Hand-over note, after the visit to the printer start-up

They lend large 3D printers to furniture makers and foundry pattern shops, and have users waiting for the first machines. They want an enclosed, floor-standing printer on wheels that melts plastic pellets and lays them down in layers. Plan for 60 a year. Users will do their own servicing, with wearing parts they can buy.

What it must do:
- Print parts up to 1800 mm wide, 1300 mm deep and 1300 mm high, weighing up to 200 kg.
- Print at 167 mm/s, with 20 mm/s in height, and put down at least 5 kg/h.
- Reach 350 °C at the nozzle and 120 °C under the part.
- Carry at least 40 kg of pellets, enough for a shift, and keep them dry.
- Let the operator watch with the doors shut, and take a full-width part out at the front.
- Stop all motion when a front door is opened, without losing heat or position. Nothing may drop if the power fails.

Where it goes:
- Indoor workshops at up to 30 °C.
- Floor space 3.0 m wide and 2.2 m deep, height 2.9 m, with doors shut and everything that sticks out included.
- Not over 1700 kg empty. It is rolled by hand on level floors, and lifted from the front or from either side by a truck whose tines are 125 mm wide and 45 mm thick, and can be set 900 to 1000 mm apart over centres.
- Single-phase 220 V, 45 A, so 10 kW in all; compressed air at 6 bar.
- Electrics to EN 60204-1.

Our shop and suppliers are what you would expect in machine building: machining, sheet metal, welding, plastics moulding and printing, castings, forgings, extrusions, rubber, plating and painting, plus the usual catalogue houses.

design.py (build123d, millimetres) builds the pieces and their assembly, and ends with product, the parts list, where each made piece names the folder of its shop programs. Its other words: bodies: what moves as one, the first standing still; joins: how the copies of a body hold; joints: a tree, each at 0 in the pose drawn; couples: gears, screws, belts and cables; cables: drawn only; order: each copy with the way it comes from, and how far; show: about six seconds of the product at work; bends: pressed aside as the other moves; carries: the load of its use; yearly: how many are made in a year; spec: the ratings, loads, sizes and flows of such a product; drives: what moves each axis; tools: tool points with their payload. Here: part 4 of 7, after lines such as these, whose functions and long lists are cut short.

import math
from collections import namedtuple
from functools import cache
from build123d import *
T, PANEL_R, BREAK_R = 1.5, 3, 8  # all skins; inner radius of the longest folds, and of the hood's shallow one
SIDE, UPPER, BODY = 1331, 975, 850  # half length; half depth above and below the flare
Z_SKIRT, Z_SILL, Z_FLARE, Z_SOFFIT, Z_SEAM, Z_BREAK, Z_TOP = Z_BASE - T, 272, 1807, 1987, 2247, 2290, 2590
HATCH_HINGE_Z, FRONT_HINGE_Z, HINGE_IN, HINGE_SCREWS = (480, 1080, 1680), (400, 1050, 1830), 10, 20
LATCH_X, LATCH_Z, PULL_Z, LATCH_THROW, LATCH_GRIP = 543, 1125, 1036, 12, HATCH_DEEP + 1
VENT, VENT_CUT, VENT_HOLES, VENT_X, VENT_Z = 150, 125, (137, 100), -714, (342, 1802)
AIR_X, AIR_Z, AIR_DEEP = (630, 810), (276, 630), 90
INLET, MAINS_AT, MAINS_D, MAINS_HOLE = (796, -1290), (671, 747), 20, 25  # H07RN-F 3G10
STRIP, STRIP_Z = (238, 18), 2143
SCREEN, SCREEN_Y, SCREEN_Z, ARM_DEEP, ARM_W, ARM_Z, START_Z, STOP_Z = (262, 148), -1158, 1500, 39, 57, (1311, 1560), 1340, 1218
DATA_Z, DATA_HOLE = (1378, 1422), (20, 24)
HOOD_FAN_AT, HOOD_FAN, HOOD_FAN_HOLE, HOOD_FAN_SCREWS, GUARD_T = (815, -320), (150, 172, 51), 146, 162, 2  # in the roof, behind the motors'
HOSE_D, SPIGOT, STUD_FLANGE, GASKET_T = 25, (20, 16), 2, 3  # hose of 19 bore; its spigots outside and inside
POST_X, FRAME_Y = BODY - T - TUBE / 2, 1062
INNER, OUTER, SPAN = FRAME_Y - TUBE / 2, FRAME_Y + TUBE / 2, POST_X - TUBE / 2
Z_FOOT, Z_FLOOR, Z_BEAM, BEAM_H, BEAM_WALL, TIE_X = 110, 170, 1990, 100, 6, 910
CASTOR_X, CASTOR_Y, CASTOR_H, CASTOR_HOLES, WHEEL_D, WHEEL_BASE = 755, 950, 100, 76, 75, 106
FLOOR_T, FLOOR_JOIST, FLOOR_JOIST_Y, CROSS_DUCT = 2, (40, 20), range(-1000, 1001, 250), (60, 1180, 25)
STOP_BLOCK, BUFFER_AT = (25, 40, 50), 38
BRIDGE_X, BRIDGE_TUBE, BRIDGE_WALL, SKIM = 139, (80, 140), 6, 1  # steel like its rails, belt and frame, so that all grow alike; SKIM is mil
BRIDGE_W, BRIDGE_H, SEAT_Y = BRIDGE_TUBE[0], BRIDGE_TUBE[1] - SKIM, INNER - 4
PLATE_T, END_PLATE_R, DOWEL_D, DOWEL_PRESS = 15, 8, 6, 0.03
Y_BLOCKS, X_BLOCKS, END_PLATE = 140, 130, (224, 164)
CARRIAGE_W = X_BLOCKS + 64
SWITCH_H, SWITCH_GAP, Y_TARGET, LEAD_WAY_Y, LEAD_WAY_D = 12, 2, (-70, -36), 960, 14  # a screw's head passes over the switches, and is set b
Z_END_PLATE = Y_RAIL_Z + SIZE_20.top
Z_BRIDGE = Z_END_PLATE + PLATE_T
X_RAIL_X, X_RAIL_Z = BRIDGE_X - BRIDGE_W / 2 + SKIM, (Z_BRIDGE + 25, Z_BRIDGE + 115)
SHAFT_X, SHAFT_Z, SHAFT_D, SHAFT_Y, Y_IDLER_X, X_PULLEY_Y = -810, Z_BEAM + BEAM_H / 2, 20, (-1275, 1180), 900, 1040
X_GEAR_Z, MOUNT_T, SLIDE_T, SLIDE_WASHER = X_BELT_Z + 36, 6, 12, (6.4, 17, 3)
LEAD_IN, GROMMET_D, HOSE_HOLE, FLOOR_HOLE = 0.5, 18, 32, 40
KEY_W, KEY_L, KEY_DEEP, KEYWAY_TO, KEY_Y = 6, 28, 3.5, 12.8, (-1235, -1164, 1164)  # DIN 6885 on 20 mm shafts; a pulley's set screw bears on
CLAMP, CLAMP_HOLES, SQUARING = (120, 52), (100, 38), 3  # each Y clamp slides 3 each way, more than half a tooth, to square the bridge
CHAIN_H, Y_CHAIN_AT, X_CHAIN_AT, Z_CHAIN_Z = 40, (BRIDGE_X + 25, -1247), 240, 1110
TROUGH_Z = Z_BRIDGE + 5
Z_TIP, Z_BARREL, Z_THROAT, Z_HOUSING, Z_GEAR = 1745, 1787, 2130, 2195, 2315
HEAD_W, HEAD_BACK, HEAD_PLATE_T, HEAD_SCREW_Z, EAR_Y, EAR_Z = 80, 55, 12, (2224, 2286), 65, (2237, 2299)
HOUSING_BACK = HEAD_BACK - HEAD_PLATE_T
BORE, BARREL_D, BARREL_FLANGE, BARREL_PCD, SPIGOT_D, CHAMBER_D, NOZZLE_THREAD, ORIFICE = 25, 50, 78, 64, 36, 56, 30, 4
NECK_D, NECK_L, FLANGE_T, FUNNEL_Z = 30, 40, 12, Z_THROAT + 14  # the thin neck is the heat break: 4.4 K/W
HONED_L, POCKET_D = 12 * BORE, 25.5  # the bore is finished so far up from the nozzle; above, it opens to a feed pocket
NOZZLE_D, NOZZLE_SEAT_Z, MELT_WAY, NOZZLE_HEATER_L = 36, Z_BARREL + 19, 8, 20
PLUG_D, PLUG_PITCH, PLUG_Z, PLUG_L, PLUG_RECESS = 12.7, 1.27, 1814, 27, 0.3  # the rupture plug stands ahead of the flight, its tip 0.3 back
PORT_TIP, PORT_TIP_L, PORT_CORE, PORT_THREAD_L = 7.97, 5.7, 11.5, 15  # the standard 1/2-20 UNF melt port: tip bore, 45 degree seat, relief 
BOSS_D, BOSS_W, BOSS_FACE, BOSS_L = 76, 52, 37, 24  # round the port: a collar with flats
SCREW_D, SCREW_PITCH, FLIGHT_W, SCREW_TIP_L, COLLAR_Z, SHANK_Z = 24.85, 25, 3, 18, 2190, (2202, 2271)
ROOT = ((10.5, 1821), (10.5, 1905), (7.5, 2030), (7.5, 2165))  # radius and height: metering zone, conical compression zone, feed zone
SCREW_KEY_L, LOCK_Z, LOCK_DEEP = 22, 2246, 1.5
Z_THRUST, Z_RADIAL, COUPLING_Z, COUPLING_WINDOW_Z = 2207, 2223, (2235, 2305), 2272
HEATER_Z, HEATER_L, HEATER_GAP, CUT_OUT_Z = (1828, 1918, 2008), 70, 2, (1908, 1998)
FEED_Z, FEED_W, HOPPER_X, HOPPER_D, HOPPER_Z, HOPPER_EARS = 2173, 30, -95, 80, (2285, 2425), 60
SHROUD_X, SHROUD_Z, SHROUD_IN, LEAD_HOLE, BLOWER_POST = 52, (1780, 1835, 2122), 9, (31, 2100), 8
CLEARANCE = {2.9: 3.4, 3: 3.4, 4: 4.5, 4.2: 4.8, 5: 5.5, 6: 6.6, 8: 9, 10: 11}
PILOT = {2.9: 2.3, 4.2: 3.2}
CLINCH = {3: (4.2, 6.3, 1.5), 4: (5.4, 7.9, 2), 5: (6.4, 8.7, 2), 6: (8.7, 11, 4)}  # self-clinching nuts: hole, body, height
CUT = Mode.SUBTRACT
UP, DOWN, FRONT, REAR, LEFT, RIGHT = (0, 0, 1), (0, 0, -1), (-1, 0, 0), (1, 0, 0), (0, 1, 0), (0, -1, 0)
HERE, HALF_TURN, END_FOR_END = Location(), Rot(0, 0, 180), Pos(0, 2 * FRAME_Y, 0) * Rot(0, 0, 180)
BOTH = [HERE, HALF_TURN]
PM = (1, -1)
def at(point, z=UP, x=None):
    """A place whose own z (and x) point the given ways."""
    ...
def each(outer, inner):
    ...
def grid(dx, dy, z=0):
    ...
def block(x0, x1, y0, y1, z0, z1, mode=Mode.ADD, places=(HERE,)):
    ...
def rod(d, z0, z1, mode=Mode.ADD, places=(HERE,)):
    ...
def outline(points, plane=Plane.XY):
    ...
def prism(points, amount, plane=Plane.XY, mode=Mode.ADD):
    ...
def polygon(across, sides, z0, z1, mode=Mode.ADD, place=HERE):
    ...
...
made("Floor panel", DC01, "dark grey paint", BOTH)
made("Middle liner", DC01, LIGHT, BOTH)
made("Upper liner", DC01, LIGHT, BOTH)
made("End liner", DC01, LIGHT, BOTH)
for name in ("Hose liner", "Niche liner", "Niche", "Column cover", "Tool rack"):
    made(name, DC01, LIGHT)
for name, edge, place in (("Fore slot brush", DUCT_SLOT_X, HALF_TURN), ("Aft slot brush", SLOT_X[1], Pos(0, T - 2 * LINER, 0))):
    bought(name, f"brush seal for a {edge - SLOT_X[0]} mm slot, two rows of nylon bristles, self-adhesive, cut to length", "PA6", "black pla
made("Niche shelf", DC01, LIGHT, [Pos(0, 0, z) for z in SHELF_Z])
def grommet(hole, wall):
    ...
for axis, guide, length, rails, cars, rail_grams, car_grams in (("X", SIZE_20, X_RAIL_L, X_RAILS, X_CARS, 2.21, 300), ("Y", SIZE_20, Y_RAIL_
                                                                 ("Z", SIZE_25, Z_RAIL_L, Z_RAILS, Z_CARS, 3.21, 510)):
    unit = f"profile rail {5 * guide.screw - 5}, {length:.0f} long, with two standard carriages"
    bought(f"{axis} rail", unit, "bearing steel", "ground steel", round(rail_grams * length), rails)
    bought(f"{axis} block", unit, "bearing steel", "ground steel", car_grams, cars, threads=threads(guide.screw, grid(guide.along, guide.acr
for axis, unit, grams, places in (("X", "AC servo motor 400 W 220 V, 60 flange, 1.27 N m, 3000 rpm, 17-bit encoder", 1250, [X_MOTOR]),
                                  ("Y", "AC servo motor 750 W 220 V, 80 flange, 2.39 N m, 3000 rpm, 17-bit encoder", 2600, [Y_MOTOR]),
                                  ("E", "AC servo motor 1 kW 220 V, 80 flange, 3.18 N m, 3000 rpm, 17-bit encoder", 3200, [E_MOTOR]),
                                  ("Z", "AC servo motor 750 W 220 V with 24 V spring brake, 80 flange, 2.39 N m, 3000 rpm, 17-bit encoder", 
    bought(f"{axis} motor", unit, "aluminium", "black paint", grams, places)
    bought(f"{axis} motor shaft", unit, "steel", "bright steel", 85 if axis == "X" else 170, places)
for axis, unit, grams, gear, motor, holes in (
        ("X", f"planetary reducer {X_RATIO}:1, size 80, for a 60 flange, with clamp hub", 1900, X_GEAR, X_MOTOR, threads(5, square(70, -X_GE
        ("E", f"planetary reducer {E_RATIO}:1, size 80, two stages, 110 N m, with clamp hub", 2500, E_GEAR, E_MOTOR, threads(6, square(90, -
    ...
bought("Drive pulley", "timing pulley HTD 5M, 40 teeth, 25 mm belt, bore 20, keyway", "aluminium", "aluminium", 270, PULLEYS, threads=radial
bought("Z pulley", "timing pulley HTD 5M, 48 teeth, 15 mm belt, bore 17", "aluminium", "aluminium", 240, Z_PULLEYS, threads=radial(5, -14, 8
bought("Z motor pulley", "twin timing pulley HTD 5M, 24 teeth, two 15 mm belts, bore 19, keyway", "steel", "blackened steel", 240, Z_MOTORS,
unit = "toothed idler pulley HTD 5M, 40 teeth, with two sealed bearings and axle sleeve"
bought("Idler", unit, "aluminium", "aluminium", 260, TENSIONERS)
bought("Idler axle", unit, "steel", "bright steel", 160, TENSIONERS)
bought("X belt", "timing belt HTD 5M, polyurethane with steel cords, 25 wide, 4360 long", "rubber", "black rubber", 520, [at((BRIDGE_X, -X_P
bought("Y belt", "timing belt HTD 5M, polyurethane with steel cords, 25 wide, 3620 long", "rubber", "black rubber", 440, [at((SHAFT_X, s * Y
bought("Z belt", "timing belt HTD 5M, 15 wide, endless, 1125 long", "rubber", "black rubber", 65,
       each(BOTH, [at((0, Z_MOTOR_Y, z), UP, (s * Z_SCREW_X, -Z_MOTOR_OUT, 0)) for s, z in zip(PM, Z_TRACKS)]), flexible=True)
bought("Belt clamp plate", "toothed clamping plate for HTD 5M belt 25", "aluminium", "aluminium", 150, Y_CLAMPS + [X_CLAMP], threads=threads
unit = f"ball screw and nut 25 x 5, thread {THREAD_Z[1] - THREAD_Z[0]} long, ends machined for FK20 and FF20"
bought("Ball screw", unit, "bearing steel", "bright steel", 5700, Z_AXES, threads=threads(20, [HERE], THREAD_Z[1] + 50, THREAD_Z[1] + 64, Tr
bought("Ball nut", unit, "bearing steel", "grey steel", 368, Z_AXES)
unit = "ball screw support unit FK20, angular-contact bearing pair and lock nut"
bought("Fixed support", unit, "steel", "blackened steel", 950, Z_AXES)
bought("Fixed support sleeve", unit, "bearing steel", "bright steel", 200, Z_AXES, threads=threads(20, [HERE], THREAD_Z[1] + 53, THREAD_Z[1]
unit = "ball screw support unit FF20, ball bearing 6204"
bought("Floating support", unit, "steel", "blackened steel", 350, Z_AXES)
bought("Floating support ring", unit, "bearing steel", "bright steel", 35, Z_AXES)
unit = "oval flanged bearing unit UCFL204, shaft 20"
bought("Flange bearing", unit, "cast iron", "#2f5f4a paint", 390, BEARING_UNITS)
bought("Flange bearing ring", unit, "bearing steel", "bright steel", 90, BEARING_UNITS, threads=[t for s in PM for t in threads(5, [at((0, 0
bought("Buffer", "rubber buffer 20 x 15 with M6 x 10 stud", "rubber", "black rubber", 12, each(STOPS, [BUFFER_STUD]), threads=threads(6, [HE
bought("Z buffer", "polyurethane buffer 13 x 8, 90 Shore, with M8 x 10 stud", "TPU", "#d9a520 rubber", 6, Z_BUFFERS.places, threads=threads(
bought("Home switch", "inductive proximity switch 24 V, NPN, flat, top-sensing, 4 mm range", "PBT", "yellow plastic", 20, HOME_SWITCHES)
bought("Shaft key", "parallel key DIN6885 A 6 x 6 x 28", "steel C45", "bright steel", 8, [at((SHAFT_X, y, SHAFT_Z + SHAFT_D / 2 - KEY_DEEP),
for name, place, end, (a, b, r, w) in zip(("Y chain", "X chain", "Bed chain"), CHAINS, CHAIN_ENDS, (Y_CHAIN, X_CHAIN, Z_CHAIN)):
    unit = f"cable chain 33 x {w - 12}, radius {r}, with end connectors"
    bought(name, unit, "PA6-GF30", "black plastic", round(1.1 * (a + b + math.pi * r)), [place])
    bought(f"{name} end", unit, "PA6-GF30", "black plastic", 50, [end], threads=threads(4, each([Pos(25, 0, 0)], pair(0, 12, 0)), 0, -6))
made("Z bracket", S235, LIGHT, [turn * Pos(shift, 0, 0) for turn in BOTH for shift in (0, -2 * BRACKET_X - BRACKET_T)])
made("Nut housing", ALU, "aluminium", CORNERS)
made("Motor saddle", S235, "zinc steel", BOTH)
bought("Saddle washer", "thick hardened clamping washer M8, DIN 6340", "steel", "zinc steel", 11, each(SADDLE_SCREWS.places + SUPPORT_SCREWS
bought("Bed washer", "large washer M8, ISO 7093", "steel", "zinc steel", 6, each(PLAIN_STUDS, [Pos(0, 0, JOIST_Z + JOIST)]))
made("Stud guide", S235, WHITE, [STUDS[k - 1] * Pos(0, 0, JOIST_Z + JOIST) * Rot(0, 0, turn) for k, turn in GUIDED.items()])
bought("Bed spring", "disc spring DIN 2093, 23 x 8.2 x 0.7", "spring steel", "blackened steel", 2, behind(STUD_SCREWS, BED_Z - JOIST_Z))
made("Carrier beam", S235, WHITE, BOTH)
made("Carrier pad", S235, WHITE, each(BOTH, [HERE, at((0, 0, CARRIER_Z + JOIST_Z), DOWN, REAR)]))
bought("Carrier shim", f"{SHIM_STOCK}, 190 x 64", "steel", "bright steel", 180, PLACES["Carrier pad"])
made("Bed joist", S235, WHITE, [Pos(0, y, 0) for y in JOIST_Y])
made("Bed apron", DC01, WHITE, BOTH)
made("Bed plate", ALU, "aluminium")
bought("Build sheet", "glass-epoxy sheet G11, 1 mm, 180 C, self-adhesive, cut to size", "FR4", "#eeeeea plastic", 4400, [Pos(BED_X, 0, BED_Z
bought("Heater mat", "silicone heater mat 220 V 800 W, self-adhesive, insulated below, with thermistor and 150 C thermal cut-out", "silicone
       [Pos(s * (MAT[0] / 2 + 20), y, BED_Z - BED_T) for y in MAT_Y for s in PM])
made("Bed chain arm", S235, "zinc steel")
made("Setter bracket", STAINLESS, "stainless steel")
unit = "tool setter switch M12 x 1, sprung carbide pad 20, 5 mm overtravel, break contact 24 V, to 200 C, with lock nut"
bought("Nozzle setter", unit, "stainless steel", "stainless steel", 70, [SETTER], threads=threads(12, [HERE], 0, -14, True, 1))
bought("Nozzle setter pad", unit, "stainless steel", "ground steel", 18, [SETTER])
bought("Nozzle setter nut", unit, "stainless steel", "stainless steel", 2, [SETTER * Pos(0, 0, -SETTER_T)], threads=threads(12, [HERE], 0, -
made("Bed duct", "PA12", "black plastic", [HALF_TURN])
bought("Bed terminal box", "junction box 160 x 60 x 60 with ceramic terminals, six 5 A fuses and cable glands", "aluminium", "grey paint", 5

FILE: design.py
def make_x_mount_packer():
    with BuildPart() as p:
        block(X_MOUNT_X - 2 * MOUNT_T, X_MOUNT_X - MOUNT_T, X_PULLEY_Y - 45, X_PULLEY_Y + 45, Z_BRIDGE + 65, Z_BRIDGE + 135)
        clear(X_MOUNT_SCREWS)
    return p.part


def make_idler_slide():
    with BuildPart() as p:
        extrude(Pos(-37.5, 0, 0) * rounded(125, 56, 4), amount=SLIDE_T, dir=UP)
        slots(19, 8.5, 0, SLIDE_T, [Pos(x, 0, 0) for x in SLIDE_SLOTS])
        rod(10, 0, SLIDE_T, CUT)
    return p.part


def make_slide_washer():
    return ring(*SLIDE_WASHER[:2], 0, SLIDE_WASHER[2])


def make_jack_block():
    with BuildPart() as p:
        block(-135, -115, -25, 25, 0, 12)
        rod(6.6, 0, 12, CUT, each([Pos(-125, 0, 0)], pair(0, 16, 0)))
        rod(6, -135, -115, CUT, [at((0, 0, 6), REAR)])
    return p.part


def clamp_block(height):
    with BuildPart() as p:
        block(-CLAMP[0] / 2, CLAMP[0] / 2, -CLAMP[1] / 2, CLAMP[1] / 2, 0, height)
        rod(6.6, 0, height, CUT, grid(*CLAMP_HOLES))
    return p.part


def make_y_clamp_block():
    return clamp_block(Y_CLAMP_H)


def make_x_clamp_block():
    return clamp_block(X_CLAMP_H)


def make_bridge():
    with BuildPart() as p:
        tube(*BRIDGE_TUBE, BRIDGE_WALL, 2 * OUTER, at((BRIDGE_X, -OUTER, Z_BRIDGE - SKIM + BRIDGE_TUBE[1] / 2), LEFT))
        block(X_RAIL_X - SKIM, X_RAIL_X, -OUTER, OUTER, Z_BRIDGE - SKIM, Z_BRIDGE + BRIDGE_H, CUT)  # the rails' seat
        for s in PM:
            block(X_RAIL_X, X_RAIL_X + BRIDGE_W, s * SEAT_Y, s * OUTER, Z_BRIDGE - SKIM, Z_BRIDGE, CUT)  # an end plate's seat
        tap(X_RAIL_SCREWS, BRIDGE_BOLTS, SLIDE_SCREWS, JACK_BLOCK_SCREWS, X_MOUNT_SCREWS, X_TROUGH_SCREWS, STOP_SCREWS, HOME_SCREWS)
        rod(LEAD_WAY_D, -BRIDGE_WALL - 1, 0, CUT, PLACES["Bridge grommet"])  # the switches' leads run inside
        rod(DOWEL_D + 0.02, 0, 25, CUT, DOWELS)
    return p.part


def make_bridge_grommet():
    with BuildPart() as p:
        r, wall = LEAD_WAY_D / 2, BRIDGE_WALL - SKIM
        turned([(r - 3, -wall - 2), (r - 0.5, -wall - 2), (r + 0.6, -wall), (r, -wall), (r, 0), (r + 2, 0), (r + 1, 2), (r - 3, 2)])
    return p.part


CLAMP_SLOT = (CLEARANCE[Y_CLAMP_SCREWS.d] + 2 * SQUARING, CLEARANCE[Y_CLAMP_SCREWS.d])


def make_bridge_end_plate():  # the bridge is set square with the belts taut and the clamps loose in their slots
    with BuildPart() as p:
        extrude(Pos(BRIDGE_X, -FRAME_Y - 40, Z_END_PLATE) * rounded(*END_PLATE, END_PLATE_R), amount=PLATE_T, dir=UP)
        clear(Y_CAR_SCREWS, BRIDGE_BOLTS)
        slots(*CLAMP_SLOT, -Y_CLAMP_SCREWS.length, 0, Y_CLAMP_SCREWS.places)
        tap(Y_ARM_SCREWS, TARGETS)
        rod(DOWEL_D - DOWEL_PRESS, -10, 10, CUT, DOWELS)
    return p.part


def make_carriage_plate():
    with BuildPart() as p:
        half, top, low = CARRIAGE_W / 2, X_RAIL_Z[1] + 25, Z_BRIDGE - 5
        prism([(-half, low), (half, low), (half, top), (66, top + 28), (66, 2410), (-66, 2410), (-66, top + 28), (-half, top)], PLATE_T, Plane.YZ.offset(HEAD_BACK))
        clear(X_CAR_SCREWS, X_CLAMP_SCREWS)
        tap(X_ARM_SCREWS, TARGETS, EAR_SCREWS)
    return p.part


def make_stop_block():  # holds a buffer in line with the travel
    length, w, h = STOP_BLOCK
    with BuildPart() as p:
        block(-length, 0, -w / 2, w / 2, 0, h)
        rod(CLEARANCE[STOP_SCREWS.d], -h, 0, CUT, STOP_HOLES)
        rod(6, -length, 0, CUT, [BUFFER_STUD])
    return p.part


def make_x_trough():
    with BuildPart() as p:
        x, z = BRIDGE_X + BRIDGE_W / 2, TROUGH_Z - 2
        sheet(2, DOWN, on_z(z, rect(x, 286, -990, 990)), flange((x, -990, z), (x, 990, z), UP, 70), flange((286, -990, z), (286, 990, z), UP, 30))
        clear(X_TROUGH_SCREWS)
        clinch_holes(CHAIN_SCREWS)
    return p.part


def make_y_chain_arm():
    with BuildPart() as p:
        top = CHAIN_ENDS[0].position.Z + 3
        sheet(3, UP, *strip(on_x(BRIDGE_X - 28, [(-1128, Z_BRIDGE + 3), (-1180, Z_BRIDGE + 3), (-1180, top), (-1282, top)]), REAR, 56))
        clear(Y_ARM_SCREWS, CHAIN_END_SCREWS)
    return p.part


def make_x_chain_arm():
    with BuildPart() as p:
        top, x = CHAIN_ENDS[1].position.Z + 3, HEAD_BACK + PLATE_T
        sheet(3, UP, *strip(on_y(-3, [(X_CHAIN_AT + 35, top), (x, top), (x, 2383)]), LEFT, 56))
        clear(X_ARM_SCREWS, CHAIN_END_SCREWS)
    return p.part


made("Cross shaft", "steel C45", "bright steel")
for name in ("Y drive mount", "X drive mount", "X mount packer", "Y chain arm", "X chain arm"):
    made(name, S235, "zinc steel")
made("Nut plate", S235, "zinc steel", BEARING_UNITS)
made("Idler slide", S235, "zinc steel", TENSIONERS)
bought("Slide washer", "thick hardened clamping washer M6, DIN 6340", "steel", "zinc steel", 5, each(SLIDE_SCREWS.places + Y_CLAMP_SCREWS.places + FOOT_SCREWS.places, [Pos(0, 0, -SLIDE_WASHER[2])]))
made("Jack block", S235, "zinc steel", TENSIONERS)
made("Y clamp block", ALU, "aluminium", Y_CLAMPS)
made("X clamp block", ALU, "aluminium", [X_CLAMP])
made("Bridge", "structural steel S355", LIGHT)
bought("Bridge grommet", f"open grommet, bore 8, for a {LEAD_WAY_D} mm hole in {BRIDGE_WALL - SKIM} mm plate", "rubber", "black rubber", 2, each([X_MARK], pair(LEAD_WAY_Y, 0, 0)))
made("Bridge end plate", ALU, "aluminium", [Pos(2 * BRIDGE_X, 0, 0) * HALF_TURN, HERE])
made("Carriage plate", ALU, "aluminium")
made("Stop block", ALU, "aluminium", STOPS)
made("X trough", "aluminium 5052-H32", "aluminium")
PIECES["Dowel"], PLACES["Dowel"] = {"bought": f"ISO2338 {DOWEL_D}x16"}, DOWELS


# ======================================================================== extruder head
DRILL_CONE = 1 / math.tan(math.radians(59))
NOZZLE_FLATS, FLATS_Z = 32, Z_TIP + 20
NOZZLE = [(ORIFICE / 2, Z_TIP), (4, Z_TIP), (11, Z_TIP + 9), (NOZZLE_D / 2, Z_TIP + 11), (NOZZLE_D / 2, Z_BARREL - 1), (13.9, Z_BARREL - 1), (13.9, Z_BARREL + 2), (NOZZLE_THREAD / 2, Z_BARREL + 2),
          (NOZZLE_THREAD / 2, Z_BARREL + 14), (14, Z_BARREL + 14), (14, NOZZLE_SEAT_Z), (BORE / 2, NOZZLE_SEAT_Z), (MELT_WAY / 2, NOZZLE_SEAT_Z - (BORE - MELT_WAY) / 2 * DRILL_CONE),
          (MELT_WAY / 2, Z_TIP + 9), (ORIFICE / 2, Z_TIP + 9 - (MELT_WAY - ORIFICE) / 2 * DRILL_CONE)]  # it seals on its end face, and its shoulder stands clear
Z_FLANGE, SPIGOT_PLAY = Z_THROAT - FLANGE_T, 0.03
BARREL_SPIGOT = (SPIGOT_D - SPIGOT_PLAY) / 2
BARREL = [(NOZZLE_THREAD / 2, Z_BARREL), (BARREL_D / 2, Z_BARREL), (BARREL_D / 2, Z_FLANGE - NECK_L), (NECK_D / 2, Z_FLANGE - NECK_L), (NECK_D / 2, Z_FLANGE), (BARREL_FLANGE / 2, Z_FLANGE),
          (BARREL_FLANGE / 2, Z_THROAT), (BARREL_SPIGOT, Z_THROAT), (BARREL_SPIGOT, FUNNEL_Z + 4), (BARREL_SPIGOT - 0.5, FUNNEL_Z + 4.5), (POCKET_D / 2 + 4.5, FUNNEL_Z + 4.5), (POCKET_D / 2, FUNNEL_Z),
          (POCKET_D / 2, NOZZLE_SEAT_Z + HONED_L + 2), (BORE / 2, NOZZLE_SEAT_Z + HONED_L), (BORE / 2, NOZZLE_SEAT_Z), (NOZZLE_THREAD / 2, NOZZLE_SEAT_Z)]  # its spigot lines the throat, so that the flight runs in steel only
COUPLING = [(SHAFT_D / 2, COUPLING_Z[0]), (13.2, COUPLING_Z[0]), (13.2, COUPLING_Z[0] + 2), (20.5, COUPLING_Z[0] + 2), (20.5, COUPLING_Z[1] - 0.5), (20, COUPLING_Z[1]), (SHAFT_D / 2, COUPLING_Z[1])]
SCREW_CORE = [(0, ROOT[0][1] - SCREW_TIP_L), (0.5, ROOT[0][1] - SCREW_TIP_L), *ROOT[:-1], (ROOT[-1][0], COLLAR_Z), (SCREW_D / 2, COLLAR_Z), (SCREW_D / 2, SHANK_Z[0]), (SHAFT_D / 2, SHANK_Z[0]),
              (SHAFT_D / 2, SHANK_Z[1] - 0.5), (SHAFT_D / 2 - 0.5, SHANK_Z[1]), (0, SHANK_Z[1])]
SCREW_KEYWAY, SCREW_KEYWAY_L = at((0, KEY_DEEP - SHAFT_D / 2, SHANK_Z[1]), RIGHT, UP), 2 * SCREW_KEY_L + KEY_W  # open at the shank's end
THRUST_COLLAR = (SHAFT_D + 0.03, 34, SHANK_Z[0], Z_THRUST)


def make_nozzle():
    with BuildPart() as p:
        turned(NOZZLE)
        block(NOZZLE_FLATS / 2, 25, -25, 25, Z_TIP, FLATS_Z, CUT, BOTH)  # spanner flats
    return p.part


PORT_SEAT = BORE / 2 + PORT_TIP_L  # from the barrel's axis to where the seat begins
PORT_FLOOR, PORT_THREAD = PORT_SEAT + (PORT_CORE - PORT_TIP) / 2, BOSS_FACE - PORT_THREAD_L
PLUG_TIP = BORE / 2 + PLUG_RECESS


def make_barrel():
    low, high = PLUG_Z - BOSS_L / 2, PLUG_Z + BOSS_L / 2
    with BuildPart() as p:
        turned(rect(BARREL_D / 2, BOSS_D / 2, low, high))
        block(-BOSS_FACE, BOSS_D, -BOSS_W / 2, BOSS_W / 2, low, high, Mode.INTERSECT)
        turned(BARREL)
        clear(BARREL_SCREWS)
        tap_blind(PROBES._replace(length=5), CUT_OUTS._replace(length=5))
        turned([(0, 0), (PORT_TIP / 2, 0), (PORT_TIP / 2, PORT_SEAT), (PORT_CORE / 2, PORT_FLOOR), (PORT_CORE / 2, PORT_THREAD), (PLUG_D / 2, PORT_THREAD), (PLUG_D / 2, BOSS_FACE), (0, BOSS_FACE)], CUT, [PLUG])
    return p.part


def make_rupture_plug():  # its cone seals on the port's seat and stops it; the disc is its tip, and it vents against the shroud
    tip, shank, end = 3.9, 5.25, PLUG_TIP + PLUG_L
    on_seat = lambda r: (r, PORT_SEAT + r - PORT_TIP / 2)
    with BuildPart() as p:
        turned([(0, PLUG_TIP), (tip, PLUG_TIP), on_seat(tip), on_seat(shank), (shank, PORT_THREAD + 2), (PLUG_D / 2, PORT_THREAD + 2), (PLUG_D / 2, end), (0, end)])
        rod(4.8, PLUG_TIP + 1, end, CUT)
        polygon(6, 6, end - 6, end, CUT)
    return p.part


def make_extruder_screw():  # one right-hand flight on a conical root, compression 2.2: it feeds when it turns anticlockwise seen from above
    low, high = ROOT[0][1], ROOT[-1][1]
    with BuildPart() as p:
        path = Edge.make_helix(SCREW_PITCH, SCREW_PITCH, 10)
        turn = Solid.sweep(outline(rect(6, SCREW_D / 2, 0, FLIGHT_W), Plane.XZ), path, is_frenet=True)
        core = Solid.revolve(outline(SCREW_CORE, Plane.XZ), 360, Axis.Z)
        span = Solid.make_cylinder(BORE, high - low, Plane.XY.offset(low))
        turns = [Pos(0, 0, low + (k - 0.5) * SCREW_PITCH) * turn for k in range(math.ceil((high - low) / SCREW_PITCH + 0.5))]
        add(core.fuse(*[t & span if k == 0 or k >= len(turns) - 2 else t for k, t in enumerate(turns)]))
        slots(SCREW_KEYWAY_L, KEY_W, 0, KEY_W, [SCREW_KEYWAY])
        rod(CLEARANCE[LOCK_SCREW.d], SHAFT_D / 2 - LOCK_DEEP, SHAFT_D, CUT, [at((0, 0, LOCK_Z), FRONT)])  # seat of the set screw
    return p.part


def make_screw_key():  # it is screwed into the coupling, and stays there when the screw is drawn
    with BuildPart() as p:
        block(-SCREW_KEY_L / 2, SCREW_KEY_L / 2, -KEY_W / 2, KEY_W / 2, 0, KEY_W)
        rod(KEY_SCREW.d, 0, KEY_W, CUT)
    return p.part


def make_thrust_collar():  # backs the thrust bearing's washer under its rollers
    return ring(*THRUST_COLLAR)


def make_coupling():
    with BuildPart() as p:
        turned(COUPLING)
        lead_in(SHAFT_D, at((0, 0, COUPLING_Z[0]), DOWN))
        lead_in(SHAFT_D, Pos(0, 0, COUPLING_Z[1]))
        block(-KEY_W / 2, KEY_W / 2, 0, -KEYWAY_TO, *COUPLING_Z, CUT)
        tap(COUPLING_SCREWS, LOCK_SCREW, past=4)
        clear(KEY_SCREW)
    return p.part


def head_block(z0, z1, back):
    block(-HEAD_W / 2, back, -HEAD_W / 2, HEAD_W / 2, z0, z1)


THROAT_BORE = [(0, Z_THROAT), (SPIGOT_D / 2, Z_THROAT), (SPIGOT_D / 2, FUNNEL_Z + 5.5),
               (CHAMBER_D / 2 - 3, FUNNEL_Z + 12.5), (CHAMBER_D / 2 - 3, Z_HOUSING - 4), (CHAMBER_D / 2, Z_HOUSING - 4), (CHAMBER_D / 2, Z_HOUSING), (0, Z_HOUSING)]
HOUSING_BORES = [(40, Z_HOUSING - 3, SHANK_Z[0] - 2), (36, SHANK_Z[0] - 2, Z_THRUST + 10), (24, Z_THRUST + 10, Z_RADIAL - 1), (36, Z_RADIAL - 1, Z_RADIAL), (42, Z_RADIAL, COUPLING_Z[0]),
                 (46, COUPLING_Z[0], Z_GEAR - 4), (60, Z_GEAR - 4, Z_GEAR)]  # seal, 81104, web, relief, 6004, coupling, reducer's pilot
FEED_WINDOW, COUPLING_WINDOW = (FEED_W, FEED_W, 5.5), (24, 60, 6.5)


def make_feed_throat():
    with BuildPart() as p:
        head_block(Z_THROAT, Z_HOUSING, HEAD_BACK)
        turned(THROAT_BORE, CUT)
        lead_in(SPIGOT_D, at((0, 0, Z_THROAT), DOWN))
        lead_in(CHAMBER_D, Pos(0, 0, Z_HOUSING))
        extrude(at((-HEAD_W / 2, 0, FEED_Z), REAR) * rounded(*FEED_WINDOW), amount=22, dir=REAR, mode=CUT)
        clear(THROAT_SCREWS)
        tap_blind(BARREL_SCREWS, CHUTE_SCREWS, SHROUD_SCREWS, HEAD_BOX_SCREWS, COOLER_SCREWS, EARTH_BOLTS)
    return p.part


def make_bearing_housing():
    with BuildPart() as p:
        head_block(Z_HOUSING, Z_GEAR, HOUSING_BACK)
        rod(CHAMBER_D - SPIGOT_PLAY, Z_HOUSING - 3, Z_HOUSING)
        for d, z0, z1 in HOUSING_BORES:
            rod(d, z0, z1, CUT)
        lead_in(HOUSING_BORES[0][0], at((0, 0, HOUSING_BORES[0][1]), DOWN))
        lead_in(HOUSING_BORES[4][0], Pos(0, 0, HOUSING_BORES[4][2]))
        lead_in(HOUSING_BORES[-1][0], Pos(0, 0, Z_GEAR))
        extrude(at((0, -HEAD_W / 2, COUPLING_WINDOW_Z), LEFT) * rounded(*COUPLING_WINDOW), amount=22, dir=LEFT, mode=CUT)
        rod(9, 0, HEAD_W / 2, CUT, [at((0, 0, LOCK_Z), FRONT)])  # a key reaches the shank's set screw
        tap_blind(THROAT_SCREWS, E_GEAR_SCREWS, HEAD_SCREWS)
    return p.part


def make_head_plate():  # its ears pass between the heads of the carriage's screws
    low, high = EAR_Z
    with BuildPart() as p:
        half = [(EAR_Y + 11, Z_HOUSING + 2), (EAR_Y + 11, low + 9), (EAR_Y - 11, low + 9), (EAR_Y - 11, low + 3), (HEAD_W / 2 + 1, low + 3), (HEAD_W / 2 + 1, high - 13), (EAR_Y + 11, high - 13), (EAR_Y + 11, high + 13)]
        prism(half + [(-y, z) for y, z in half[::-1]], HEAD_PLATE_T, Plane.YZ.offset(HOUSING_BACK))
        turned([(0, -HEAD_PLATE_T), (3.3, -HEAD_PLATE_T), (3.3, -3.45), (6.75, 0), (0, 0)], CUT, HEAD_SCREWS.places)
        clear(EAR_SCREWS)
    return p.part


def ring(d, outer, z0, z1):
    with BuildPart() as p:
        turned(rect(d / 2, outer / 2, z0, z1))
    return p.part


def make_screw_seal():  # as sold: the case 0.25 over its seat, the lip 0.6 under its shaft
    with BuildPart() as p:
        turned([(12.15, 1), (13, 0), (19.6, 0), (20.125, 0.5), (20.125, 6.5), (19.6, 7), (13, 7), (13, 3)])
    return p.part


def make_thrust_shaft_washer():
    return ring(20, 34.8, 0, 3)


def make_thrust_housing_washer():  # with the rollers and their cage
    return ring(21, 35, 3, 10)


def make_screw_bearing_inner():
    return ring(20, 27, 0, 12)


def make_screw_bearing_outer():
    return ring(27.1, 42, 0, 12)


def make_band_heater():  # one half; two are laid round the barrel between its boss and its flange, and strapped together
    with BuildPart() as p:
        rod(BARREL_D + 8, 0, HEATER_L)
        block(0, 42, -8, 8, -10, 10, places=[Pos(0, 0, 16), Pos(0, 0, HEATER_L - 16)])  # clamp and terminal box
        rod(13, 0, 42, CUT, [at((0, 0, HEATER_L / 2), REAR)])  # for a thermocouple
        rod(BARREL_D, 0, HEATER_L, CUT)
        block(-BARREL_D, BARREL_D, -HEATER_GAP / 2, BARREL_D, 0, HEATER_L, CUT)
    return p.part


def make_nozzle_heater():
    with BuildPart() as p:
        rod(NOZZLE_D + 8, 0, NOZZLE_HEATER_L)
        block(0, 30, -6, 6, 2, NOZZLE_HEATER_L - 2)  # clamp and lead-out
        rod(NOZZLE_D, 0, NOZZLE_HEATER_L, CUT)
    return p.part


def make_heater_jacket():
    with BuildPart() as p:
        turned(rect(BARREL_D / 2 + 4, BARREL_D / 2 + 8, 0, HEATER_L))
        block(0, 42, -8.5, 8.5, 0, HEATER_L, CUT)
    return p.part


def make_nozzle_jacket():  # keeps the nozzle's heat from the shroud and its blowers
    with BuildPart() as p:
        turned(rect(NOZZLE_D / 2 + 4, NOZZLE_D / 2 + 8, 0, NOZZLE_HEATER_L))
        block(0, 30, -10, 10, 0, NOZZLE_HEATER_L, CUT)
    return p.part


def make_thermal_cutout():
    with BuildPart() as p:
        turned([(0, -6), (3, -6), (3, 0), (8, 0), (8, 11), (0, 11)])
        block(-13, 13, -3, 3, 7, 8)  # terminals
    return p.part


def make_throat_cooler():
    with BuildPart() as p:
        block(-40, 40, -33, 40, 0, 3)
        block(-40, 40, -20, 40, 3, 30)
        block(-2, 2, -20, 40, 5, 30, CUT, [Pos(6 * k, 0, 0) for k in range(-6, 7)])
        extrude(Pos(0, 10, 30) * rounded(60, 60, 4), amount=15, dir=UP)
        turned(rect(13, 19, 42, 45), CUT, [Pos(0, 10, 0)])  # the fan behind its guard
        turned(rect(21, 27, 42, 45), CUT, [Pos(0, 10, 0)])
        rod(4.5, 0, 3, CUT, each([Pos(0, -27, 0)], pair(20, 0, 0)))
    return p.part


def make_thermocouple():
    with BuildPart() as p:
        turned([(0, -6), (3, -6), (3, 4), (2, 4), (2, 20), (0, 20)])
        polygon(9, 6, 0.5, 6)
    return p.part


def make_shroud_half():
    with BuildPart() as p:
        (low, knee, top), x, y = SHROUD_Z, SHROUD_X, HEAD_W / 2 + T
        sheet(T, RIGHT, on_y(-y, [(-x, knee), (x - T - 0.3, knee), (x - T - 0.3, top), (24, top), (24, Z_THROAT + 22), (-24, Z_THROAT + 22), (-24, top), (-x, top)]),
              on_x(-x, rect(-y, y - T - 0.3, knee, top)),
              [(6 - x, -y, knee), (x - 6, -y, knee), (x - 14, SHROUD_IN - y, low), (14 - x, SHROUD_IN - y, low)],
              [(-x, 6 - y, knee), (-x, y - 6, knee), (SHROUD_IN - x, y - 14, low), (SHROUD_IN - x, 14 - y, low)])
        clear(SHROUD_SCREWS)
        rod(GROMMET_D, -3, 1, CUT, [LEAD_GROMMET])  # leads of heaters and thermocouples
        rod(CLINCH[3][0], -0.5, T + 0.5, CUT, PLACES["Blower standoff"])
    return p.part


def make_lead_grommet():
    return grommet(GROMMET_D, T)


def make_part_blower():
    with BuildPart() as p:
        extrude(rounded(42, 42, 3), amount=10, dir=UP)
        turned(rect(6, 14, 7, 10), CUT)
        block(-12, 12, -21, -14, 1.5, 8.5, CUT)  # outlet, toward the nozzle
        rod(3.4, 0, 10, CUT, pair(17, 17, 0))
    return p.part

def make_feed_chute():
    x, top = -HEAD_W / 2, HOPPER_Z[0]
    with BuildPart() as p:
        prism([(x, FEED_Z - 20), (x - 6, FEED_Z - 20), (HOPPER_X - 20, FEED_Z + 55), (HOPPER_X - 20, top - 40), (HOPPER_X + 20, top - 40), (HOPPER_X + 20, FEED_Z + 60),
               (x - 6, FEED_Z + 22), (x, FEED_Z + 22)], FEED_W + 8, Plane.XZ.offset(-FEED_W / 2 - 4))
        block(x - 6, x, -30, 30, FEED_Z - 20, FEED_Z + 22)
        turned([(0, top - 42), (19, top - 42), (HOPPER_D / 2 + 3, top - 10), (HOPPER_D / 2 + 3, top + 4), (0, top + 4)], places=[Pos(HOPPER_X, 0, 0)])
        slots(112, 16, top - 10, top, [Pos(HOPPER_X, 0, 0) * Rot(0, 0, HOPPER_EARS)], Mode.ADD)
        prism([(x, FEED_Z - 14), (x - 6, FEED_Z - 14), (HOPPER_X - 16, FEED_Z + 57), (HOPPER_X - 16, top - 36), (HOPPER_X + 16, top - 36), (HOPPER_X + 16, FEED_Z + 58),
               (x - 6, FEED_Z + 15), (x, FEED_Z + 15)], FEED_W, Plane.XZ.offset(-FEED_W / 2), CUT)
        turned([(0, top - 41), (14, top - 41), (HOPPER_D / 2 - 3, top - 6), (HOPPER_D / 2 - 3, top), (HOPPER_D / 2 + 0.3, top), (HOPPER_D / 2 + 0.3, top + 4), (0, top + 4)], CUT, [Pos(HOPPER_X, 0, 0)])
        clear(CHUTE_SCREWS, HOPPER_RODS)
    return p.part


def make_hopper_tube():
    return ring(HOPPER_D - 6, HOPPER_D, *HOPPER_Z)


HOSE_IN = at((0, 0, HOPPER_Z[1] + 28), RIGHT)  # on the lid


def make_hopper_lid():
    z = HOPPER_Z[1]
    with BuildPart() as p:
        turned([(0, z - 4), (HOPPER_D / 2 + 3, z - 4), (HOPPER_D / 2 + 3, z + 10), (32, z + 10), (32, z + 48), (0, z + 48)])
        slots(112, 16, z, z + 10, [Rot(0, 0, HOPPER_EARS)], Mode.ADD)
        turned([(0, 0), (SPIGOT[0] / 2, 0), (SPIGOT[0] / 2, 56), (SPIGOT[0] / 2 + 0.5, 57), (SPIGOT[0] / 2 - 0.3, 62), (0, 62)], places=[HOSE_IN])
        turned([(0, z - 4), (HOPPER_D / 2 + 0.3, z - 4), (HOPPER_D / 2 + 0.3, z), (29, z), (29, z + 44), (0, z + 44)], CUT)
        rod(SPIGOT[1], 0, 62, CUT, [HOSE_IN])
        rod(12.5, z, z + 48, CUT, [Pos(0, 12, 0)])  # level sensor
        block(-14, 14, -0.45, 0.45, z + 40, z + 48, CUT, [Pos(0, -y, 0) for y in range(2, 22, 3)])
        rod(5.5, z, z + 10, CUT, each([Rot(0, 0, HOPPER_EARS)], pair(48, 0, 0)))
    return p.part


def make_head_terminal_box():
    with BuildPart() as p:
        extrude(rounded(66, 40, 3), amount=34, dir=UP)
        block(-26, 26, -33, 0, 0, 3)
        rod(4.5, 0, 3, CUT, each([Pos(0, -27, 0)], pair(20, 0, 0)))
    return p.part


def make_level_sensor():
    with BuildPart() as p:
        rod(12, -70, 12)
        polygon(17, 6, 0, 4)
    return p.part


def make_level_sensor_nut():
    with BuildPart() as p:
        polygon(17, 6, -8, -4)
        rod(12, -8, -4, CUT)
    return p.part


made("Nozzle", ALLOY, "blackened steel", threads=threads(NOZZLE_THREAD, [HERE], Z_BARREL + 2, Z_BARREL + 14, True, 1.5))
made("Barrel", ALLOY, "grey steel", threads=threads(NOZZLE_THREAD, [HERE], Z_BARREL, Z_BARREL + 16, False, 1.5) + threads(PLUG_D, [PLUG], BOSS_FACE, PORT_THREAD, False, PLUG_PITCH))
bought("Rupture plug", "extruder rupture disc plug 1/2-20 UNF with 45 degree seat and hexagon socket, bursts at 175 bar", "stainless steel", "stainless steel", 15, [PLUG],
       threads=threads(PLUG_D, [HERE], PLUG_TIP + PLUG_L, PORT_THREAD + 2, True, PLUG_PITCH))
made("Thrust collar", ALLOY, "ground steel")
made("Head plate", ALU, "aluminium")
made("Extruder screw", ALLOY, "bright steel")
made("Coupling", "steel C45", "blackened steel")
made("Feed throat", ALU, "aluminium")
made("Bearing housing", ALU, "aluminium")
made("Shroud half", STAINLESS, "brushed stainless steel", BOTH)
made("Feed chute", "PA12", "white plastic")
made("Hopper tube", "acrylic", "clear", [Pos(HOPPER_X, 0, 0)])
made("Hopper lid", "PA12", "white plastic", [Pos(HOPPER_X, 0, 0)])
bought("Screw key", f"parallel key DIN6885 D 6 x 6 x {SCREW_KEY_L}, tapped M3", "steel C45", "bright steel", 6, [SCREW_KEYWAY * Pos(-SCREW_KEY_L / 2, 0, KEYWAY_TO - KEY_W + KEY_DEEP - SHAFT_D / 2)],
       threads=threads(KEY_SCREW.d, [HERE], KEY_W, 0))
bought("Screw seal", "shaft seal 25 x 40 x 7, FKM", "rubber FKM", "brown rubber", 9, [Pos(0, 0, SHANK_Z[0] - 9)])
THRUST = ("Thrust housing washer", "Thrust shaft washer")
for name, grams in zip(THRUST, (24, 15)):
    bought(name, "axial cylindrical roller bearing 81104, 25 kN (53 kN static), greased for life", "bearing steel 100Cr6", "ground steel", grams, [Pos(0, 0, Z_THRUST)])
for name in ("Screw bearing inner", "Screw bearing outer"):
    PIECES[name], PLACES[name] = {"bought": "BEARING 6004"}, [Pos(0, 0, Z_RADIAL)]
BANDS = [Pos(0, 0, z) for z in HEATER_Z]
bought("Band heater", f"half of a two-piece mineral-insulated band heater 50 x {HEATER_L}, 4 thick, 220 V 250 W, with clamp", "stainless steel", "stainless steel", 120,
       BANDS + each(BANDS, [at((0, 0, HEATER_L), DOWN)]))
bought("Nozzle heater", "nozzle band heater 36 x 20, mineral-insulated, 220 V 200 W, with two type K thermocouples and clamp", "stainless steel", "stainless steel", 60, [Pos(0, 0, FLATS_Z + 0.5)])
bought("Heater jacket", "insulating jacket for a band heater, 4 mm aerogel felt in glass cloth, with wire ties", "glass fibre", "white fabric", 15, BANDS)
bought("Nozzle jacket", "insulating jacket for a nozzle heater, 4 mm aerogel felt in glass cloth, with wire ties", "glass fibre", "#404040 fabric", 4, PLACES["Nozzle heater"])
bought("Thermal cutout", "ceramic thermal cut-out 400 C, 250 V 16 A, M6 stud", "ceramic", "white ceramic", 9, CUT_OUTS.places, threads=threads(6, [HERE], 0, -6, True))
bought("Throat cooler", "heat sink 80 x 60 x 30 with guarded fan 24 V 2 W, 0.5 K/W", "aluminium", "black paint", 230, [COOLER])
bought("Lead grommet", "membrane grommet for an 18 mm hole, silicone", "silicone", "#b5482a rubber", 3, [LEAD_GROMMET])
bought("Thermocouple", "thermocouple type K, M6 screw-in", "stainless steel", "stainless steel", 6, PROBES.places, threads=threads(6, [HERE], 0, -6, True))
bought("Part blower", "radial fan 42 x 42 x 10, 24 V 2 W", "PBT", "light grey plastic", 16, BLOWERS)
bought("Head terminal box", "terminal box 66 x 40 x 34, 24 poles, eight of them type K alloy, with cable glands", "PA6 V0", "grey plastic", 90, [HEAD_BOX])
unit = "capacitive level sensor M12 x 1, 24 V, with lock nut"
bought("Level sensor", unit, "PBT", "orange plastic", 20, [Pos(HOPPER_X, 12, HOPPER_Z[1] + 48)], threads=threads(12, [HERE], 0, -70, True, 1))
bought("Level sensor nut", unit, "PBT", "black plastic", 1, PLACES["Level sensor"], threads=threads(12, [HERE], -4, -8, False, 1))


# ======================================================================== fittings of the housing
def make_castor():
    with BuildPart() as p:
        extrude(rounded(100, 100, 8), amount=5, dir=DOWN)
        rod(80, -18, -5)
        z, r = WHEEL_D / 2 - CASTOR_H, WHEEL_D / 2
        rod(28, z - 16, -18)
        for y in (-24, 20):  # the bogie's cheeks
            prism([(-40, -18), (40, -18), (WHEEL_BASE / 2 + 16, z + 6), (WHEEL_BASE / 2 + 10, z - 16), (-WHEEL_BASE / 2 - 10, z - 16), (-WHEEL_BASE / 2 - 16, z + 6)], 4, Plane.XZ.offset(y))
        axles = [at((s * WHEEL_BASE / 2, 0, z), LEFT) for s in PM]
        turned([(0, -28), (8, -28), (8, -18), (r - 3, -18), (r, -15), (r, 15), (r - 3, 18), (8, 18), (8, 28), (0, 28)], places=axles)
        rod(9, -5, 0, CUT, grid(CASTOR_HOLES, CASTOR_HOLES))
    return p.part


def hinge_leaf(reach, holes):
    """The fixed half of a concealed hinge, which reaches round the door's edge to the frame."""
    with BuildPart() as p:
        rod(12, -15, 15)
        block(0.6, 6, 0, 22, -15, 15)
        block(-reach, 6, 20, 26, -15, 15)
        block(-reach, 4 - reach, 20, 42, -30, 30)
        rod(6.1, -15, 15, CUT)
        if holes:
            rod(CLEARANCE[HINGE_BOLTS.d], -reach - 1, 5 - reach, CUT, [at((0, BODY - HINGE_IN - POST_X, s * HINGE_SCREWS), REAR) for s in PM])
            rod(12, 4 - reach, 12 - reach, CUT, [at((0, BODY - HINGE_IN - POST_X, s * HINGE_SCREWS), REAR) for s in PM])
    return p.part


def hinge_pin():
    with BuildPart() as p:
        rod(6, -28, 28)
        for s in PM:
            rod(12, s * 15.2, s * 28)
            block(-3, 10, T - HINGE_IN, 0, s * 15.2, s * 28)
        block(8, 26, T - HINGE_IN, T + 3 - HINGE_IN, -28, 28)
    return p.part


def make_door_hinge():
    return hinge_leaf(DOOR_REACH, True)


def make_side_hinge():
    return hinge_leaf(HATCH_REACH, False)


def make_door_hinge_pin():
    return hinge_pin()


def make_side_hinge_pin():
    return hinge_pin()


def make_latch():  # flush push-button latch: button above, finger pull below
    with BuildPart() as p:
        drop = PULL_Z - LATCH_Z
        block(drop - 26, 32, -17, 17, 0, 30)
        block(-16.8, 16.8, -9.8, 9.8, -T, 0)
        block(drop - 20.8, drop + 20.8, -12.8, 12.8, -T, 0)
        block(drop - 17, drop + 17, -9, 9, -T, 14, CUT)
        block(-53.1, -36.9, -17, 17, LATCH_GRIP - 0.1, LATCH_GRIP + 5.1, CUT)
        rod(4, 0, 9, CUT, pair(24, 0, 0))
    return p.part


def make_latch_bolt():
    with BuildPart() as p:
        prism([(-4, LATCH_GRIP), (47, LATCH_GRIP), (47, LATCH_GRIP + 1), (41, LATCH_GRIP + 5), (-4, LATCH_GRIP + 5)], 16, Plane.YZ.offset(-53))
    return p.part


def make_door_catch():
    with BuildPart() as p:
        z = Z_FLOOR + T
        block(-820, -797, -42, 42, z, z + 3)
        block(-820, -816, -42, 42, z, z + 30)
        for s in PM:
            block(T - BODY, -818, s * 10, s * 42, z + 10, z + 30)
        clear(CATCH_SCREWS)
    return p.part


def make_top_catch():
    return make_door_catch()


def vent(fan):
    with BuildPart() as p:
        half, neck = VENT / 2, VENT_CUT / 2 - 0.3
        extrude(rounded(VENT, VENT, 3), amount=14, dir=UP)
        block(-neck, neck, -neck, neck, -56 if fan else -18, 0)
        for k in range(12):  # louvres, open downward
            y = half - 9 - 10.8 * k
            prism([(y - 3, 14), (y - 9, 14), (y - 1, 6), (y + 2, 6)], VENT - 8, Plane.YZ.offset(4 - half), CUT)
        block(-56, 56, -56, 56, -16, 6.5, CUT)
        rod(114, -56, -16, CUT)
        if fan:
            rod(46, -54, -22)
            block(0, 58, -2, 2, -56, -52, places=[Rot(0, 0, 45 + 90 * k) for k in range(4)])
            block(20, 54, -13, 13, -0.8, 0.8, places=[Rot(0, 0, 72 * k) * Pos(0, 0, -36) * Rot(35, 0, 0) for k in range(5)])
        rod(PILOT[2.9], 0, 10, CUT, grid(*VENT_HOLES))
    return p.part


def make_filter_fan():
    return vent(True)


def make_outlet_filter():
    return vent(False)


def make_hood_fan():  # draws the warm air and the fumes from round the X and E motors
    w, length, deep = HOOD_FAN
    with BuildPart() as p:
        for z in (0, 6 - deep):
            rod(length, z - 6, z)
        block(-w / 2, w / 2, -length, length, -deep, 0, Mode.INTERSECT)
        rod(w - 0.5, -deep, 0)
        rod(HOOD_FAN_HOLE - 2, -deep, 0, CUT)
        rod(64, -deep, -5)
        block(0, HOOD_FAN_HOLE / 2, -2.5, 2.5, -deep, 4 - deep, places=[Rot(0, 0, 45 + 90 * k) for k in range(4)])
        block(28, 66, -20, 20, -1, 1, places=[Rot(0, 0, 72 * k) * Pos(0, 0, -deep / 2) * Rot(40, 0, 0) for k in range(5)])
        rod(GUARD_SCREWS.d, -6, 0, CUT, pair(0, HOOD_FAN_SCREWS / 2, 0))
    return p.part


def make_fan_guard():
    with BuildPart() as p:
        for r in range(12, HOOD_FAN_HOLE // 2 + 4, 8):
            turned(rect(r - 1, r + 1, 0, GUARD_T))
        block(-HOOD_FAN_HOLE / 2 - 3, HOOD_FAN_HOLE / 2 + 3, -1, 1, 0, GUARD_T, places=[HERE, Rot(0, 0, 90)])
        rod(11, 0, GUARD_T, places=pair(0, HOOD_FAN_SCREWS / 2, 0))
        rod(CLEARANCE[GUARD_SCREWS.d], 0, GUARD_T, CUT, pair(0, HOOD_FAN_SCREWS / 2, 0))
    return p.part


def make_isolator():
    with BuildPart() as p:
        extrude(rounded(88, 88, 3), amount=9, dir=UP)
        turned([(0, 9), (45, 9), (45, 30), (40, 30), (40, 14), (0, 14)])
        block(-26.5, 26.5, -26.5, 26.5, -80, 0)
        rod(10.1, -20, 14, CUT)
        rod(4, 0, 8, CUT, grid(68, 68))
    return p.part


def make_isolator_knob():
    with BuildPart() as p:
        turned([(0, -19.5), (5, -19.5), (5, 14.3), (39.5, 14.3), (39.5, 29), (0, 29)])
        prism([(-10, 0), (0, -8), (39, -6), (39, 6), (0, 8)], 18, Plane.XY.offset(29))
    return p.part


def make_grommet():
    return grommet(GROMMET_D, T)


def make_hose_grommet():
    return grommet(HOSE_HOLE, T)


def make_floor_grommet():
    return grommet(FLOOR_HOLE, 3)


def make_catch_grommet():
    return grommet(GROMMET_D, FLOOR_T)


def make_cord_grip():
    with BuildPart() as p:
        r = MAINS_HOLE / 2
        turned([(MAINS_D / 2, -14), (r - 1, -14), (r + 0.5, -T), (r, -T), (r, 0), (r + 2, 0), (r + 1, 3), (MAINS_D / 2, 3)])
    return p.part


def elbow(place):
    """A push-in elbow that leaves its port along the place's z and ends along its x."""
    rod(13, 0, 22, places=[place])
    rod(15, -7, 28, places=[place * at((0, 0, 16), REAR)])


def make_filter_regulator():
    with BuildPart() as p:
        axis = at((0, 0, 26), LEFT)
        block(-20, 20, -18, 24, 0, 46)
        turned([(0, -84), (3, -84), (3, -72), (12, -70), (17, -62), (17, -18), (15, 24), (21, 30), (21, 36), (15, 38), (15, 72), (0, 72)], places=[axis])
        block(-24, 24, 38, 58, 0, 8)
        block(-8, 8, 20, 40, 0, 8)
        turned([(0, 46), (8, 46), (8, 52), (24, 52), (24, 72), (21, 72), (21, 70), (0, 70)], places=[Pos(4, 0, 0)])
        elbow(at((-20, 8, 26), FRONT, RIGHT))
        elbow(at((20, 8, 26), REAR, LEFT))
        rod(4, 0, 8, CUT, pair(12, 0, 0))
    return p.part


def make_gauge_dial():
    with BuildPart() as p:
        rod(41.8, 70, 71, places=[Pos(4, 0, 0)])
        block(13, 19, -0.5, 0.5, 70.7, 71, CUT, [Pos(4, 0, 0) * Rot(0, 0, 27 * k - 45) for k in range(11)])
        block(-15, 5, -0.8, 0.8, 71, 71.6, places=[Pos(4, 0, 0) * Rot(0, 0, 40)])
    return p.part


def make_air_valve():
    with BuildPart() as p:
        block(-16, 16, -18, 14, 0, 30)
        block(-12, 22, 14, 52, 2, 28)
        block(22, 50, 18, 56, 2, 28)
        rod(20, 56, 66, places=[at((40, 0, 15), LEFT)])
        rod(14, 52, 56, places=[at((0, 0, 15), LEFT)])
        elbow(at((16, 0, 15), REAR, RIGHT))
        rod(13, 16, 34, places=[at((0, 4, 15), FRONT)])
        rod(4, 0, 8, CUT, pair(9, 0, 0))
    return p.part


def make_air_inlet():
    with BuildPart() as p:
        z = AIR_Z[0]
        turned([(0, 229), (9, 229), (9, z - 2 * T), (7, z - 2 * T), (7, z + 9), (3, z + 9), (3, z), (0, z)])
        turned([(0, 0), (8, 0), (8, 16), (10, 16), (10, 20), (5, 20), (5, 10), (0, 10)], places=[at((0, 0, 238), RIGHT)])
    return p.part


def make_air_inlet_nut():
    with BuildPart() as p:
        polygon(19, 6, 0, 5)
        rod(14, 0, 5, CUT)
    return p.part


def make_console_arm():
    with BuildPart() as p:
        z0, z1 = ARM_Z
        extrude(Pos(0, (z0 + z1) / 2, 0) * rounded(ARM_W, z1 - z0, 8), amount=ARM_DEEP, dir=UP)
        extrude(Pos(0, (z0 + z1 - 4) / 2, 0) * rounded(ARM_W - 8, z1 - z0 - 32, 4), amount=ARM_DEEP - 4, dir=UP, mode=CUT)
        block(-12, 12, z0 + 4, z0 + 20, 0, ARM_DEEP - 4, CUT)
        rod(19.2, 0, ARM_DEEP, CUT, [Pos(0, START_Z, 0)])
        rod(14, 0, ARM_DEEP, CUT, [Pos(0, SCREEN_Z, 0)])
        block(-DATA_HOLE[0] / 2, DATA_HOLE[0] / 2, -DATA_HOLE[1] / 2, DATA_HOLE[1] / 2, -5, 0, CUT, DATA_SEATS)
        rod(4.5, 0, ARM_DEEP, CUT, each([Pos(0, SCREEN_Z, 0)], grid(30, 60)))
        rod(PILOT[4.2], 0, 14, CUT, [Pos(s * 20, z, 0) for s in PM for z in (z0 + 9, z1 - 9)])
    return p.part


def make_touchscreen():
    with BuildPart() as p:
        w, h = SCREEN
        block(-w / 2, w / 2, -h / 2, h / 2, 10, 22)
        block(-100, 100, -60, 60, 0, 10)
        block(12.5 - w / 2, w / 2 - 12.5, 8.5 - h / 2, h / 2 - 8.5, 21, 22, CUT)
        rod(4, 0, 8, CUT, grid(30, 60))
    return p.part


def make_data_socket():
    w, h = (size / 2 - 0.3 for size in DATA_HOLE)
    with BuildPart() as p:
        extrude(rounded(2 * w + 4, 2 * h + 4, 2), amount=1.5, dir=UP)
        block(-w, w, -h, h, -16, 0)
        for s in PM:
            prism([(s * h, -4.1), (s * (h + 0.8), -4.1), (s * h, -8)], 8, Plane.YZ.offset(-4))  # barbs
        block(-2.6, 2.6, -6.3, 6.3, -8, 1.5, CUT)
    return p.part


def make_display():
    with BuildPart() as p:
        w, h = SCREEN
        block(14 - w / 2, w / 2 - 14, 10 - h / 2, h / 2 - 10, 21, 22)
    return p.part


def make_power_button():
    with BuildPart() as p:
        turned([(0, -26), (9.5, -26), (9.5, 0), (11.5, 0), (10.5, 2), (8, 2), (8, 1.2), (0, 1.2)])
    return p.part


def panel_nut(d):
    with BuildPart() as p:
        polygon(d + 3, 6, -3, 0)
        rod(d, -3, 0, CUT)
    return p.part


def make_power_button_nut():
    return panel_nut(19)


def make_stop_button():
    with BuildPart() as p:
        turned([(0, -46), (10.5, -46), (10.5, -14), (11, -14), (11, 0), (15, 0), (15, 10), (7.1, 10), (7.1, -8), (0, -8)])
    return p.part


def make_stop_button_head():
    with BuildPart() as p:
        turned([(0, -3), (7, -3), (7, 15), (16, 15), (20, 19), (20, 28), (15, 32), (0, 33)])
    return p.part


def make_stop_button_nut():
    return panel_nut(22)


def make_status_strip():
    with BuildPart() as p:
        w, h = STRIP
        block(0.2 - w / 2, w / 2 - 0.2, 0.2 - h / 2, h / 2 - 0.2, -T, 1)
        block(-w / 2 - 12, w / 2 + 12, -h / 2 - 10, h / 2 + 10, -T - 8, -T)
    return p.part


bought("Castor", "tandem swivel castor with brake, two 75 mm nylon wheels, plate 100 x 100, 700 kg", "steel", "black paint", 2600, CASTORS)
unit = "concealed cabinet hinge, 90 degrees with stop, long arm"
bought("Door hinge", unit, "steel", "white paint", 190, DOOR_HINGES)
bought("Door hinge pin", unit, "steel", "white paint", 70, DOOR_HINGES)
unit = "concealed weld-on cabinet hinge, 90 degrees with stop"
bought("Side hinge", unit, "steel", "white paint", 150, HATCH_HINGES)
bought("Side hinge pin", unit, "steel", "white paint", 70, HATCH_HINGES)
unit = "flush push-button slam latch with sprung bolt and key lock"
bought("Latch", unit, "zinc", "black paint", 180, LATCHES, threads=threads(4, pair(24, 0, 0), 0, 9))
bought("Latch bolt", unit, "zinc", "zinc steel", 25, each(BOTH, [LATCHES[0] * Pos(-90, 0, 0) * HALF_TURN, LATCHES[1]]))
bought("Door catch", "twin magnetic door catch, 2 x 25 N, with a two-channel coded safety switch for each door, 24 V", "PA6-GF30", "black plastic", 120, [HERE])
bought("Top catch", "twin magnetic door catch and stop, 2 x 25 N", "PA6-GF30", "black plastic", 90, [TOP_CATCH])
bought("Filter fan", "filter fan 150 x 150, 24 V 10 W, with louvred grille", "ABS", "#e4e4e4 plastic", 520, VENTS[:1])
bought("Outlet filter", "outlet filter 150 x 150 with louvred grille", "ABS", "#e4e4e4 plastic", 170, VENTS[1:])
bought("Hood fan", "axial fan 172 x 150 x 51, 24 V 20 W, 400 m3/h, with thermostat set to 38 C", "aluminium", "black paint", 800, [Pos(*HOOD_FAN_AT, Z_TOP)],
       threads=threads(GUARD_SCREWS.d, pair(0, HOOD_FAN_SCREWS / 2, 0), 0, -6))
bought("Fan guard", "wire finger guard for a 172 mm fan", "steel", "nickel", 80, FAN_GUARDS)
unit = "rotary isolator switch 63 A, 2-pole, plate 88 x 88"
bought("Isolator", unit, "PA6", "#c9b51c plastic", 420, [ISOLATOR], threads=threads(4, grid(68, 68), 0, 8))
bought("Isolator knob", unit, "PA6", "#b3282d plastic", 60, [ISOLATOR])
bought("Grommet", "membrane grommet for an 18 mm hole", "rubber", "black rubber", 3, GROMMETS)
bought("Hose grommet", "membrane grommet for a 32 mm hole", "rubber", "black rubber", 6, HOSE_GROMMETS)
bought("Floor grommet", "membrane grommet for a 40 mm hole", "rubber", "black rubber", 10, FLOOR_GROMMETS)
bought("Catch grommet", "membrane grommet for an 18 mm hole in 2 mm sheet", "rubber", "black rubber", 3, CATCH_GROMMETS)
bought("Cord grip", f"strain relief bush (cord grip) for a {MAINS_D} mm mains cable, {MAINS_HOLE} mm hole", "PA6", "black plastic", 5, [MAINS_ENTRY])
